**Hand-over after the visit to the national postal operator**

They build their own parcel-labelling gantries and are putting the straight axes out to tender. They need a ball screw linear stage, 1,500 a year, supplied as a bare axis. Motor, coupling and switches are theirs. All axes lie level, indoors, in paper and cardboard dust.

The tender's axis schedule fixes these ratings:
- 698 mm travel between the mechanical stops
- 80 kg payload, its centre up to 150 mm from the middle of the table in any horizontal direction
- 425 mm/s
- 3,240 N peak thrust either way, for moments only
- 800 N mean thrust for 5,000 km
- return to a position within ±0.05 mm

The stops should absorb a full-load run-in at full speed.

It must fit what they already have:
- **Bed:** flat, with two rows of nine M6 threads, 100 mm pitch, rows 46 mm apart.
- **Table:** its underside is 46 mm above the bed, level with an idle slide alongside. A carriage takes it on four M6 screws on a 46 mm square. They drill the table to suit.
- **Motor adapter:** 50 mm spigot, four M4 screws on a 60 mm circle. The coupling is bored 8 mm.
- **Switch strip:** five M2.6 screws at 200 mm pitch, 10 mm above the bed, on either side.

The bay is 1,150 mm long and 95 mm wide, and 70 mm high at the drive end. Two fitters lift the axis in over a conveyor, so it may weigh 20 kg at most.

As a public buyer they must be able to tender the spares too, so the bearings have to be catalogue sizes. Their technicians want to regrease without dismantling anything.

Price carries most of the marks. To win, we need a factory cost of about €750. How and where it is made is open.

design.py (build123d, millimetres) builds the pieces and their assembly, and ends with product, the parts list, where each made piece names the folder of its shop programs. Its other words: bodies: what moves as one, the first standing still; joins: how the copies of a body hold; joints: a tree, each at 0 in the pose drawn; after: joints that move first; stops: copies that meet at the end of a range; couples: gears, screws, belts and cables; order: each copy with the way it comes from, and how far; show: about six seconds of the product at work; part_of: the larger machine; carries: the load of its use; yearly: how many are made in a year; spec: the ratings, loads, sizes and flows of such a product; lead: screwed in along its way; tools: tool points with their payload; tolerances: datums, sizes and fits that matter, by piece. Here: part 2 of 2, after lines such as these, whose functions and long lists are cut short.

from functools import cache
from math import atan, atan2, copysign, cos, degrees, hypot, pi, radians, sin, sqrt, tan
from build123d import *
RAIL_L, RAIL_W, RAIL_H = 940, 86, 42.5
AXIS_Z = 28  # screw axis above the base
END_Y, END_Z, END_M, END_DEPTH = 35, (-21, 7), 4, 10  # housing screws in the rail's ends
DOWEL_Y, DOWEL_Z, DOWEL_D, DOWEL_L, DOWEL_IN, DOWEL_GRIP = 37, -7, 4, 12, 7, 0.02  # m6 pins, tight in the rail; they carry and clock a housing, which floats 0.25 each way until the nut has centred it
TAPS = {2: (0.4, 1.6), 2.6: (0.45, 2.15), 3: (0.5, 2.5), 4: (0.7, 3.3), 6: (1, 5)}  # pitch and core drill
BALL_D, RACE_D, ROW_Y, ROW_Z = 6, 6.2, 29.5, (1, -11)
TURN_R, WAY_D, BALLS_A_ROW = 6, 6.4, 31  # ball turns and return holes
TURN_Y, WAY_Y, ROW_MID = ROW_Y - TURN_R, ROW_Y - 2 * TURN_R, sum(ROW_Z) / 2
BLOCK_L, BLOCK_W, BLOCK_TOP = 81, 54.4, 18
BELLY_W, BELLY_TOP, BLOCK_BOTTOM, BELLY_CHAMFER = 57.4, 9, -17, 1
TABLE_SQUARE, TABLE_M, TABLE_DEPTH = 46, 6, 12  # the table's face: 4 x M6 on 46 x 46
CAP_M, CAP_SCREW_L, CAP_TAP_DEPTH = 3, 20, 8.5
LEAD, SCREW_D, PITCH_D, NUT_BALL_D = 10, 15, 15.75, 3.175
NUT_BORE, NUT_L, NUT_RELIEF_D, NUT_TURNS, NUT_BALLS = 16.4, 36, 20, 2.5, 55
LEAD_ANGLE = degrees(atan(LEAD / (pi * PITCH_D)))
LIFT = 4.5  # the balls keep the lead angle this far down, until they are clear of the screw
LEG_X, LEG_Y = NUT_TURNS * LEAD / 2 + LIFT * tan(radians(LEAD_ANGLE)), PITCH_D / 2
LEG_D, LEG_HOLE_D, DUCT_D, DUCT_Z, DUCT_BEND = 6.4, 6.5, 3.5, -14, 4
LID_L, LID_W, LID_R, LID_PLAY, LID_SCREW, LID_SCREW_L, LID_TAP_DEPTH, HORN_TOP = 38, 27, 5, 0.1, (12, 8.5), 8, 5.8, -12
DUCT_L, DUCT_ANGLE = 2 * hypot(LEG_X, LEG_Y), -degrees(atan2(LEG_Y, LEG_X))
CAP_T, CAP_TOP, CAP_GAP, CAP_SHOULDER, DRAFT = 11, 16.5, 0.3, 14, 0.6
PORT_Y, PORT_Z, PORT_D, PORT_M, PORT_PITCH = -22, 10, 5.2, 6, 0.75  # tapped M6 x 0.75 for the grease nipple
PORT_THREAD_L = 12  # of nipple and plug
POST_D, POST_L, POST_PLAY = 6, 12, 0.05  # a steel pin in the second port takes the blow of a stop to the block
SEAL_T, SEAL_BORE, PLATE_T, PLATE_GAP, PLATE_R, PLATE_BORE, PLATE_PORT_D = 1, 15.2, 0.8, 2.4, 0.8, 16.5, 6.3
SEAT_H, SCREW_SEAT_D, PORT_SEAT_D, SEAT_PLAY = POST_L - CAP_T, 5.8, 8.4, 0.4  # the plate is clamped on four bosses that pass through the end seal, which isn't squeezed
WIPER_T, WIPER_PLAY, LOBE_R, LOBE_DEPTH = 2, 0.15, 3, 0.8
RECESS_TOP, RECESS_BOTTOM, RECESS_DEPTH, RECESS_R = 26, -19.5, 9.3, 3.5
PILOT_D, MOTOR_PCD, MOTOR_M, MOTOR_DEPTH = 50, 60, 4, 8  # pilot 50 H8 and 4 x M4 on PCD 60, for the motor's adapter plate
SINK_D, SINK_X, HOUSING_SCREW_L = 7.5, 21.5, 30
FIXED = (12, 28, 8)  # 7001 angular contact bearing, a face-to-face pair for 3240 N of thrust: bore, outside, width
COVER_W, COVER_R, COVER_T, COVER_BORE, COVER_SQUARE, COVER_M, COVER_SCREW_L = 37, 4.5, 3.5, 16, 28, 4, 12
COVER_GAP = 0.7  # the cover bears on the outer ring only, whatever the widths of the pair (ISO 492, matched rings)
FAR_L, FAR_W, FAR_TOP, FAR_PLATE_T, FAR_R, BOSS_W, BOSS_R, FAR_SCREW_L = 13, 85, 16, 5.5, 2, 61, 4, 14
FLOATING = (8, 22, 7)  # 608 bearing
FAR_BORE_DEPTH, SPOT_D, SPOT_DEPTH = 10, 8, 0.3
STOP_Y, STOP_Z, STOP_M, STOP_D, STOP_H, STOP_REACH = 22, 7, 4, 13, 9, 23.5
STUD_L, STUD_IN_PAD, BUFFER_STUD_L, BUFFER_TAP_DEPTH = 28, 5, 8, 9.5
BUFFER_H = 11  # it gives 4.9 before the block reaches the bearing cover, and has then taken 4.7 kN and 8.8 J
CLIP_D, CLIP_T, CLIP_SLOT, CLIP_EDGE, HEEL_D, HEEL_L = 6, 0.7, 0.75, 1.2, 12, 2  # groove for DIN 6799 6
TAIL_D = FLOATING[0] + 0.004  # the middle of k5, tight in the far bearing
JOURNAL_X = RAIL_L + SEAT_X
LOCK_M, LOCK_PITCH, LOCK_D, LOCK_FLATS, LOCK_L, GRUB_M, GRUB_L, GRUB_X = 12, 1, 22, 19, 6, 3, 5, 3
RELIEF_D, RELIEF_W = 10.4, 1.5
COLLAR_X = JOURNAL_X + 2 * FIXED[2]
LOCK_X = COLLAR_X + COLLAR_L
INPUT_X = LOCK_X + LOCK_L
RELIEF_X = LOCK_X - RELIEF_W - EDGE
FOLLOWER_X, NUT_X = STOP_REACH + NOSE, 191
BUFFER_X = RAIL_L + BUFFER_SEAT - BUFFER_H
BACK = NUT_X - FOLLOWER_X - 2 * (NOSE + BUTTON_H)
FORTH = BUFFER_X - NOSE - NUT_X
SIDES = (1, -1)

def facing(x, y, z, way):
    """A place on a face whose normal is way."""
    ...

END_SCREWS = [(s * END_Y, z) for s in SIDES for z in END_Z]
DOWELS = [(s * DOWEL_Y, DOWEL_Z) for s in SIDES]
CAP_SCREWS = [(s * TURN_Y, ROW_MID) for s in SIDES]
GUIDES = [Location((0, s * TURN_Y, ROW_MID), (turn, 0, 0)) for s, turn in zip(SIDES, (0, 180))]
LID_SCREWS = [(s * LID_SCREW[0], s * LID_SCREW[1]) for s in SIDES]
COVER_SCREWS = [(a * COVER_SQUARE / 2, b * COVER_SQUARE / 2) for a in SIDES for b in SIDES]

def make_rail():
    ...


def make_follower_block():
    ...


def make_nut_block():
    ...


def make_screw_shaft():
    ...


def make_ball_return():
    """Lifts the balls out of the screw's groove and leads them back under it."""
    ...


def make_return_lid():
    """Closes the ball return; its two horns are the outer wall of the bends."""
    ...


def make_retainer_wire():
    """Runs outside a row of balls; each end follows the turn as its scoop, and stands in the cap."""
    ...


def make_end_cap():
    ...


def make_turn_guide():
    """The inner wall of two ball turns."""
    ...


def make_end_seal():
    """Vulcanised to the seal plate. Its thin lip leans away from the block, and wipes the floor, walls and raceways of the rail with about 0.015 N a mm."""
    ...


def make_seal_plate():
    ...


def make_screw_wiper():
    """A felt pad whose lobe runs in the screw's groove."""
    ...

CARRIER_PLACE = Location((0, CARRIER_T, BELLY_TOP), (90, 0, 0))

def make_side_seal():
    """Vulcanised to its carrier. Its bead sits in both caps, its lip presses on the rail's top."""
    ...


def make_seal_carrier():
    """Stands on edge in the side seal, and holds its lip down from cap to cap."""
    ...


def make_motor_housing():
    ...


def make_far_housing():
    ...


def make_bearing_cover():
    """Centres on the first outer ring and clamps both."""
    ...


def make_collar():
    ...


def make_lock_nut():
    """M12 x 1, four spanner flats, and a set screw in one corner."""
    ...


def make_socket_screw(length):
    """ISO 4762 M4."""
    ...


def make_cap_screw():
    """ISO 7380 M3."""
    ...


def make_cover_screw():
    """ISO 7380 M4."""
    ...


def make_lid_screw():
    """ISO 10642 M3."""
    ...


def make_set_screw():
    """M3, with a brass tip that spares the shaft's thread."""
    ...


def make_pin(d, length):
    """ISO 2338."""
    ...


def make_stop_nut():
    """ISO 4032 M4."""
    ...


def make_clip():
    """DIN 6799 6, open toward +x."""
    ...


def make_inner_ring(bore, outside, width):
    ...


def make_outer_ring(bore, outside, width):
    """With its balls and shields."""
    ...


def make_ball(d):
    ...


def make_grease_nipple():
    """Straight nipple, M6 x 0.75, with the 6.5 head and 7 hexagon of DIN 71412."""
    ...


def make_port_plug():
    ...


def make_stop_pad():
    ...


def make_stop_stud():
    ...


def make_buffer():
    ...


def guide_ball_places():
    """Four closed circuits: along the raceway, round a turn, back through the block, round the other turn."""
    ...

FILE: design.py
def nut_ball_places():
    """One closed circuit: along the groove, down a leg, across under the screw and up the other leg."""
    slope, across = radians(LEAD_ANGLE), Vector(-LEG_X, LEG_Y).normalized()
    groove, lift, drop, bend = NUT_TURNS * LEAD / 2 / sin(slope), LIFT / cos(slope), -DUCT_Z - DUCT_BEND - LIFT, DUCT_BEND * pi / 2
    half, places = groove + lift + drop + bend + DUCT_L / 2 - DUCT_BEND, []
    for i in range(-(NUT_BALLS // 2), NUT_BALLS // 2 + 1):
        run = 2 * half * abs(i) / NUT_BALLS
        if run <= groove:
            x = run * sin(slope)
            at = Vector(x, -LEG_Y * sin(2 * pi * x / LEAD), LEG_Y * cos(2 * pi * x / LEAD))
        elif (run := run - groove) <= lift:
            at = Vector(LEG_X - (lift - run) * sin(slope), -LEG_Y, -run * cos(slope))
        elif (run := run - lift) <= drop:
            at = Vector(LEG_X, -LEG_Y, -LIFT - run)
        else:
            angle = min(run - drop, bend) / DUCT_BEND
            at = Vector(LEG_X, -LEG_Y, DUCT_Z + DUCT_BEND * (1 - sin(angle))) + across * (DUCT_BEND * (1 - cos(angle)) + max(run - drop - bend, 0))
        places.append((at.X, at.Y, at.Z) if i >= 0 else (-at.X, -at.Y, at.Z))
    return places


GUIDE_BALLS, NUT_BALL_PLACES = guide_ball_places(), nut_ball_places()


def on_axis(x, y=0, z=0, way=1):
    """A part's z along the screw (way -1: toward the far end), its y up."""
    return Plane((x, y, AXIS_Z + z), x_dir=(0, way, 0), z_dir=(way, 0, 0)).location


if __name__ == "__main__":
    blocks = [Location((x, 0, AXIS_Z)) for x in (NUT_X, FOLLOWER_X)]
    nut = blocks[0]
    # the four block ends, from the motor side to the far side; x points out of the block
    ends = [block * Rot(0, 0, turn) * Pos(BLOCK_L / 2, 0, 0) for block in blocks for turn in (0, 180)]
    flanks = [block * Rot(0, 0, turn) for block in blocks for turn in (0, 180)]
    flat, plate_face = Plane.YZ.location, CAP_T + SEAT_H + PLATE_T
    cap, guide, seal, plate, wiper, strip = make_end_cap(), make_turn_guide(), make_end_seal(), make_seal_plate(), make_screw_wiper(), make_side_seal()
    guide_ball, nut_ball, cap_screw, lid_screw = make_ball(BALL_D), make_ball(NUT_BALL_D), make_cap_screw(), make_lid_screw()
    nipple, plug, dowel, post = make_grease_nipple(), make_port_plug(), make_pin(DOWEL_D, DOWEL_L), make_pin(POST_D, POST_L)
    wire, carrier = make_retainer_wire(), make_seal_carrier()
    housing_screw, far_screw, cover_screw = make_socket_screw(HOUSING_SCREW_L), make_socket_screw(FAR_SCREW_L), make_cover_screw()
    inner, outer = make_inner_ring(*FIXED), make_outer_ring(*FIXED)
    cover_x = RAIL_L + RECESS_DEPTH - COVER_GAP - COVER_T
    assembly = Compound(children=[
        Location((0, 0, 0)) * make_rail(),  # Rail-1
        Plane((0, 0, AXIS_Z), x_dir=(0, 0, 1), z_dir=(1, 0, 0)).location * make_screw_shaft(),  # Screw shaft-1
        nut * make_nut_block(),  # Nut block-1
        blocks[1] * make_follower_block(),  # Follower block-1
        nut * make_ball_return(),  # Ball return-1
        nut * make_return_lid(),  # Return lid-1
        *[nut * facing(x, y, BLOCK_BOTTOM, (0, 0, -1)) * lid_screw for x, y in LID_SCREWS],  # Lid screw
        *[nut * Pos(at) * nut_ball for at in NUT_BALL_PLACES],  # Nut ball
        *[block * Pos(at) * guide_ball for block in blocks for at in GUIDE_BALLS],  # Guide ball
        *[flank * Pos(0, TURN_Y, z) * wire for flank in flanks for z in ROW_Z],  # Retainer wire
        *[end * cap for end in ends],  # End cap
        *[end * place * guide for end in ends for place in GUIDES],  # Turn guide
        *[end * Pos(0, -PORT_Y, PORT_Z) * flat * post for end in ends],  # Stop post
        *[end * Pos(CAP_T - WIPER_T, 0, 0) * flat * wiper for end in ends[:2]],  # Screw wiper
        *[end * Pos(CAP_T, 0, 0) * flat * seal for end in ends],  # End seal
        *[end * Pos(CAP_T + SEAT_H, 0, 0) * flat * plate for end in ends],  # Seal plate
        *[end * Pos(plate_face, y, z) * flat * cap_screw for end in ends for y, z in CAP_SCREWS],  # Cap screw
        *[end * Pos(plate_face, PORT_Y, PORT_Z) * flat * nipple for end in (ends[0], ends[3])],  # Grease nipple
        *[end * Pos(plate_face, PORT_Y, PORT_Z) * flat * plug for end in ends[1:3]],  # Port plug
        *[flank * Pos(0, BLOCK_W / 2, 0) * strip for flank in flanks],  # Side seal
        *[flank * Pos(0, BLOCK_W / 2, 0) * CARRIER_PLACE * carrier for flank in flanks],  # Seal carrier
        *[on_axis(x, y, z, way) * dowel for x, way in ((RAIL_L - DOWEL_IN, 1), (DOWEL_IN, -1)) for y, z in DOWELS],  # Dowel
        Location((RAIL_L, 0, AXIS_Z)) * make_motor_housing(),  # Motor housing-1
        *[on_axis(RAIL_L + SINK_X, y, z) * housing_screw for y, z in END_SCREWS],  # Housing screw
        *[on_axis(JOURNAL_X + i * FIXED[2]) * outer for i in range(2)],  # Fixed bearing outer ring
        *[on_axis(JOURNAL_X + i * FIXED[2]) * inner for i in range(2)],  # Fixed bearing inner ring
        on_axis(cover_x) * make_bearing_cover(),  # Bearing cover-1
        *[on_axis(cover_x, y, z, -1) * cover_screw for y, z in COVER_SCREWS],  # Cover screw
        on_axis(BUFFER_X + BUFFER_H, STOP_Y, STOP_Z, -1) * make_buffer(),  # Buffer-1
        on_axis(COLLAR_X) * make_collar(),  # Collar-1
        on_axis(LOCK_X) * make_lock_nut(),  # Lock nut-1
        Location((LOCK_X + GRUB_X, 0, AXIS_Z + LOCK_M / 2 + GRUB_L)) * make_set_screw(),  # Set screw-1
        on_axis(0, way=-1) * make_far_housing(),  # Far housing-1
        *[on_axis(SPOT_DEPTH - FAR_PLATE_T, y, z, -1) * far_screw for y, z in END_SCREWS],  # Far screw
        on_axis(0, way=-1) * make_outer_ring(*FLOATING),  # Far bearing outer ring-1
        on_axis(0, way=-1) * make_inner_ring(*FLOATING),  # Far bearing inner ring-1
        on_axis(-FLOATING[2], way=-1) * make_clip(),  # Clip-1
        on_axis(STOP_REACH - STOP_H, -STOP_Y, STOP_Z) * make_stop_pad(),  # Stop pad-1
        on_axis(STOP_REACH - STOP_H + STUD_IN_PAD, -STOP_Y, STOP_Z) * make_stop_stud(),  # Stop stud-1
        on_axis(0, -STOP_Y, STOP_Z) * make_stop_nut(),  # Stop nut-1
    ])


def copies(name, *numbers):
    return [f"{name}-{n}" for n in numbers]


def block_balls(block, keep=lambda x: True):
    """The guide balls of block 0 (the nut block) or 1 whose x is kept."""
    return [f"Guide ball-{block * len(GUIDE_BALLS) + i + 1}" for i, at in enumerate(GUIDE_BALLS) if keep(at[0])]


FITTINGS = ["Grease nipple-1", "Port plug-1", "Port plug-2", "Grease nipple-2"]
FROM_BELOW = {"from": [0, 0, -1], "travel": 25}


def wires(block):
    return copies("Retainer wire", *range(4 * block + 1, 4 * block + 5))


def fill(names, block, way, travel):
    """Balls go in while the wires' free ends are sprung aside."""
    return {**put(names, way, travel), "aside": {name: [0, s * TURN_R, 0] for name, s in zip(wires(block), (1, 1, -1, -1))}}


def turn_balls(end):
    """The balls in the turns of one block end, from the block outward."""
    way = (1, -1)[end % 2]
    return [block_balls(end // 2, lambda x: x == depth) for depth in sorted({at[0] for at in GUIDE_BALLS if way * at[0] > BLOCK_L / 2}, key=abs)]


def cap_steps(block):
    """The first cap lies on its back, and takes the wires, the balls of its turns and the guides."""
    end = 2 * block
    return [{"put": copies("End cap", end + 1)}, put(wires(block), -1, 20), *(fill(names, block, -1, 120) for names in turn_balls(end)[::-1]),
            fill(copies("Turn guide", 2 * end + 1, 2 * end + 2), block, -1, 120)]


def closing_steps(end):
    """What goes on one of the four block ends after its cap."""
    sets = [copies("Stop post", end + 1), *([copies("Screw wiper", end + 1)] if end < 2 else []), [f"@end seal {end + 1}"],
            copies("Cap screw", 2 * end + 1, 2 * end + 2), [FITTINGS[end]]]
    return [put(names, (1, -1)[end % 2], 30) for names in sets]


def block_steps(block):
    """The block stands on its first cap; the rows are filled behind their wires, the side seals slid in, and the other end closed."""
    end = 2 * block + 1
    return [put([f"@cap {block + 1}"], 1, 120), *closing_steps(end - 1), fill(block_balls(block, lambda x: abs(x) <= BLOCK_L / 2), block, -1, 120),
            *(put([f"@side seal {n}"], -1, 120) for n in (end, end + 1)), put(copies("Turn guide", 2 * end + 1, 2 * end + 2), -1, 30),
            *(fill(names, block, -1, 30) for names in turn_balls(end)), put(copies("End cap", end + 1), -1, 30), *closing_steps(end)]


def nut_steps():
    """With the screw in, the balls are fed through the return's legs and wound into the groove; then the duct is filled and closed."""
    steps, mouth, down = [], NUT_TURNS * LEAD / 2, [0, 0, -20]
    for i, (x, y, z) in sorted(enumerate(NUT_BALL_PLACES), key=lambda ball: abs(ball[0] - NUT_BALLS // 2)):
        if hypot(y, z) < LEG_Y + 0.01:
            way = {"path": [[copysign(mouth, x) - x, 0, 0], [copysign(LEG_X - mouth, x), 0, -LIFT], down], "lead": LEAD, "at": [0, 0, AXIS_Z]}
        else:
            way = {"path": [[copysign(LEG_X, x) - x, 0, -LIFT - z], down]} if z > -LIFT else FROM_BELOW
        steps.append({"put": [f"Nut ball-{i + 1}"], **way})
    return [*steps, {"put": ["Return lid-1"], **FROM_BELOW}, {"put": copies("Lid screw", 1, 2), **FROM_BELOW}]


def put(names, way, travel):
    return {"put": names, "from": [way, 0, 0], "travel": travel}


def made(folder, material, finish, **more):
    return {"folder": folder, "material": material, "finish": finish, **more}


def male(d, pitch, length):
    return [{"male": True, "d": d, "pitch": pitch, "from": [0, 0, 0], "to": [0, 0, -length]}]


def named(steps):
    """The copies that these steps put, with those in their groups."""
    return [copy for step in steps for name in step["put"] for copy in (named(GROUPS[name[1:]]) if name[0] == "@" else [name])]


PEAK_THRUST = 3240  # N, the most that the fixed bearings allow, for moments only
TURN = -360 / LEAD  # degrees of the screw for a millimetre toward the motor
GROUPS = {
    **{f"end seal {n}": [{"put": [f"Seal plate-{n}"]}, put([f"End seal-{n}"], (-1) ** n, 15)] for n in range(1, 5)},
    **{f"side seal {n}": [{"put": [f"Seal carrier-{n}"]}, {"put": [f"Side seal-{n}"], "from": [0, 0, 1], "travel": 15}] for n in range(1, 5)},
    **{f"cap {block + 1}": cap_steps(block) for block in range(2)},
    "nut block": [{"put": ["Nut block-1"]}, {"put": ["Ball return-1"], **FROM_BELOW}, *block_steps(0)],
    "follower block": [{"put": ["Follower block-1"]}, *block_steps(1)],
}
BLACK, RESIN, PAINT = "blackened steel", "#45463c plastic", "#2e302e paint"
ANGULAR, STOP_BOLT = "sealed angular contact ball bearing 7001 (12 x 28 x 8), matched pair", "urethane stop bolt M4, class 8.8, pad 13 x 9"

# The stage is sold as a bare axis: motor, coupling, brake, encoder, sensors, guards and cables are the user's.
# The screw doesn't lock itself, so upright use needs a motor with a brake. 2550 rpm gives 425 mm/s.
# The peak thrust takes 5.7 N m. Life goes by the mean thrust and the nut's Ca of 6.4 kN (ISO 3408-5): 800 N, or 1.4 N m, for 5000 km.
# Cover screws (1 N m), cap screws (0.3 N m), lid screws and the buffer go in with a thread locker that suits acetal.
product = {
    "name": "Ball screw linear stage",
    "yearly": 1500,
    "part_of": "Cartesian robot",  # or any machine that needs a straight axis
    "pieces": {
        "Rail": made("rail", "steel C45", BLACK),
        "Screw shaft": made("screw_shaft", "hardened shaft steel", BLACK, threads=[{"male": True, "d": LOCK_M, "pitch": LOCK_PITCH, "from": [0, 0, RELIEF_X + RELIEF_W], "to": [0, 0, INPUT_X]}]),
        "Nut block": made("nut_block", "case-hardening steel 16MnCr5", BLACK),
        "Follower block": made("follower_block", "case-hardening steel 16MnCr5", BLACK),
        "Ball return": made("ball_return", "acetal (POM)", RESIN),
        "Return lid": made("return_lid", "acetal (POM)", RESIN),
        "End cap": made("end_cap", "acetal (POM)", RESIN),
        "Turn guide": made("turn_guide", "acetal (POM)", RESIN),
        "Screw wiper": made("screw_wiper", "felt", "felt"),
        "End seal": made("end_seal", "rubber NBR", "#55543f rubber"),
        "Seal plate": made("seal_plate", "steel DC01", BLACK),
        "Side seal": made("side_seal", "rubber NBR", "#55543f rubber"),
        "Seal carrier": made("seal_carrier", "steel DC01", BLACK),
        "Retainer wire": made("retainer_wire", "stainless spring steel 301", "steel", flexible=True),
        "Motor housing": made("motor_housing", "aluminium A356", PAINT),
        "Far housing": made("far_housing", "aluminium A356", PAINT),
        "Bearing cover": made("bearing_cover", "steel C45", BLACK),
        "Collar": made("collar", "steel C45", BLACK),
        "Lock nut": made("lock_nut", "steel C45", BLACK, threads=[{"male": False, "d": LOCK_M, "pitch": LOCK_PITCH, "from": [0, 0, 0], "to": [0, 0, LOCK_L]}]),
        "Guide ball": {"bought": f"BALL {BALL_D}"},
        "Nut ball": {"bought": f"BALL {NUT_BALL_D}"},
        "Cap screw": {"bought": f"ISO7380 M{CAP_M}x{CAP_SCREW_L}", "finish": BLACK},
        "Lid screw": {"bought": f"ISO10642 M{CAP_M}x{LID_SCREW_L}", "finish": BLACK},
        "Housing screw": {"bought": f"ISO4762 M{END_M}x{HOUSING_SCREW_L}", "finish": BLACK},
        "Far screw": {"bought": f"ISO4762 M{END_M}x{FAR_SCREW_L}", "finish": BLACK},
        "Cover screw": {"bought": f"ISO7380 M{COVER_M}x{COVER_SCREW_L}", "finish": BLACK},
        "Set screw": {"bought": f"set screw M{GRUB_M} x {GRUB_L} with a brass tip", "finish": BLACK, "material": "steel", "grams": 0.2, "threads": male(GRUB_M, TAPS[GRUB_M][0], GRUB_L)},
        "Dowel": {"bought": f"ISO2338 {DOWEL_D}x{DOWEL_L}"},
        "Stop post": {"bought": f"ISO2338 {POST_D}x{POST_L}"},
        "Clip": {"bought": f"DIN6799 {CLIP_D}"},
        "Stop nut": {"bought": f"ISO4032 M{STOP_M}", "finish": "zinc steel"},
        # A bearing's balls, cage and seals are drawn as part of its outer ring
        "Fixed bearing outer ring": {"bought": ANGULAR, "finish": "steel", "material": "bearing steel 100Cr6", "grams": 15},
        "Fixed bearing inner ring": {"bought": ANGULAR, "finish": "steel", "material": "bearing steel 100Cr6", "grams": 6},
        "Far bearing outer ring": {"bought": "BEARING 608"},
        "Far bearing inner ring": {"bought": "BEARING 608"},
        "Grease nipple": {"bought": "grease nipple M6 x 0.75, straight, long thread", "finish": "brass", "material": "brass", "grams": 4, "threads": male(PORT_M, PORT_PITCH, PORT_THREAD_L)},
        "Port plug": {"bought": "screw plug M6 x 0.75", "finish": BLACK, "material": "steel", "grams": 3, "threads": male(PORT_M, PORT_PITCH, PORT_THREAD_L)},
        "Stop pad": {"bought": STOP_BOLT, "finish": "#3a3a34 rubber", "material": "rubber", "grams": 1.4},
        "Stop stud": {"bought": STOP_BOLT, "finish": "zinc steel", "material": "steel", "grams": 2.4, "threads": [{**male(STOP_M, TAPS[STOP_M][0], STUD_L)[0], "from": [0, 0, -STUD_IN_PAD]}]},
        "Buffer": {"bought": "urethane buffer 13 x 11, 90 Shore A, on an M4 x 8 stud", "finish": "#3a3a34 rubber", "material": "rubber", "grams": 2.8, "threads": male(STOP_M, TAPS[STOP_M][0], BUFFER_STUD_L)},
    },
    "bodies": {
        "frame": ["Rail-1"],
        "screw": ["Screw shaft-1", *copies("Fixed bearing inner ring", 1, 2), "Far bearing inner ring-1", "Clip-1", "Collar-1", "Lock nut-1", "Set screw-1"],
        "nut block": named([*GROUPS["nut block"], *nut_steps()]),
        "follower block": named(GROUPS["follower block"]),
    },
    "joins": [
        *([dowel_name, "Rail-1", "press"] for dowel_name in copies("Dowel", 1, 2, 3, 4)),
        *([f"{rubber}-{n}", f"{steel}-{n}", "overmould"] for rubber, steel in (("End seal", "Seal plate"), ("Side seal", "Seal carrier")) for n in range(1, 5)),
        ["Far bearing inner ring-1", "Screw shaft-1", "press"],
        ["Clip-1", "Screw shaft-1", "snap"],
    ],
    "joints": [
        {"name": "screw", "type": "hinge", "on": "frame", "moves": "screw", "at": [JOURNAL_X + FIXED[2], 0, AXIS_Z], "axis": [1, 0, 0], "range": [FORTH * TURN, -BACK * TURN]},
        {"name": "slide", "type": "slide", "on": "frame", "moves": "nut block", "at": [NUT_X, 0, AXIS_Z], "axis": [1, 0, 0], "range": [-BACK, FORTH]},
        # The follower has no nut and slides freely as far as the nut block. With the two touching, the stroke is BACK + FORTH.
        {"name": "follower", "type": "slide", "on": "frame", "moves": "follower block", "at": [FOLLOWER_X, 0, AXIS_Z], "axis": [1, 0, 0], "range": [0, BACK + FORTH], "after": {"screw": FORTH * TURN}},
    ],
    "couples": [{"follows": "slide", "drive": "screw", "ratio": 1 / TURN, "between": [f"Nut ball-{NUT_BALLS // 2 + 1}", "Screw shaft-1"]}],
    "stops": [
        {"joint": "slide", "at": FORTH, "between": ["Seal plate-1", "Buffer-1"]},
        {"joint": "slide", "at": -BACK, "between": ["Cap screw-4", "Cap screw-5"]},
        {"joint": "follower", "at": 0, "between": ["Seal plate-4", "Stop pad-1"]},
    ],
    "order": [
        *({"group": name, "steps": steps} for name, steps in GROUPS.items()),
        {"group": "drive", "steps": [{"put": ["@nut block"]}, {**put(["Screw shaft-1"], 1, NUT_X + 80), "lead": LEAD, "at": [0, 0, AXIS_Z]}, *nut_steps()]},
        {"group": "motor end", "steps": [
            {"put": ["Motor housing-1"]},
            put(["Fixed bearing outer ring-2", "Fixed bearing inner ring-2"], -1, 30),
            put(["Fixed bearing outer ring-1", "Fixed bearing inner ring-1"], -1, 30),
            put(["Bearing cover-1"], -1, 20),
            put(copies("Cover screw", 1, 2, 3, 4), -1, 25),
            put(["Buffer-1"], -1, 25),
        ]},
        {"group": "stop", "steps": [{"put": ["Stop stud-1", "Stop pad-1"]}, put(["Stop nut-1"], -1, 20)]},
        {"group": "far end", "steps": [{"put": ["Far housing-1"]}, put(["@stop"], 1, 20)]},
        {"put": ["Rail-1"]},
        put(copies("Dowel", 1, 2), 1, 15),
        put(copies("Dowel", 3, 4), -1, 15),
        # The wires keep the balls in; the end seals' lips are folded back as they enter.
        put(["@drive"], 1, RAIL_L + 20),
        put(["@follower block"], -1, 160),
        # Each housing's screws are tightened last, with the nut block run to that end, so that the nut centres the bearing.
        put(["@motor end"], 1, 70),
        put(copies("Housing screw", 1, 2, 3, 4), 1, 110),
        put(["Collar-1"], 1, 70),
        put(["Lock nut-1"], 1, 70),
        {"put": ["Set screw-1"], "from": [0, 0, 1], "travel": 35},
        put(["Far bearing outer ring-1", "Far bearing inner ring-1"], -1, 20),
        {"put": ["Clip-1"], "from": [0, 1, 0], "travel": 20},
        put(["@far end"], -1, 40),
        put(copies("Far screw", 1, 2, 3, 4), -1, 25),
    ],
    "show": [
        {"move": {"screw": 680 * TURN, "follower": 680}, "seconds": 2.5},
        {"move": {"screw": 300 * TURN, "follower": 300}, "seconds": 1.5},
        {"move": {"screw": 400 * TURN, "follower": 400}, "seconds": 0.7},
        {"move": {"screw": 0, "follower": 0}, "seconds": 1.5},
    ],
    "tools": [{"on": "Nut block-1", "at": [NUT_X, 0, AXIS_Z + BLOCK_TOP], "payload_kg": 80}],
    "carries": [{"on": ["Nut block-1", "Follower block-1"], "newtons": 800}],
    "tolerances": {
        "Rail": {"features": [{"at": [x, y, AXIS_Z + z], "size": [0, DOWEL_GRIP]} for x in (DOWEL_IN / 2, RAIL_L - DOWEL_IN / 2) for y, z in DOWELS]},
        "Screw shaft": {"features": [{"at": [TAIL_D / 2, 0, -FLOATING[2] / 2], "size": "js5"}]},
    },
    "spec": {
        "size": [1040.5, RAIL_W, None],
        "grams": 16500,
        "mates": [["Motor housing-1", f"PCD {MOTOR_PCD}"], ["Nut block-1", f"holes {TABLE_SQUARE}"], ["Follower block-1", f"holes {TABLE_SQUARE}"]],
        "work": [{"drive": "screw", "by": "motor", "out": "slide", "travel": BACK + FORTH, "newtons": PEAK_THRUST}],
        "loads": [{"on": "Nut block-1", "newtons": PEAK_THRUST, "way": [way, 0, 0], "at": [NUT_X, 0, AXIS_Z]} for way in SIDES],
    },
}
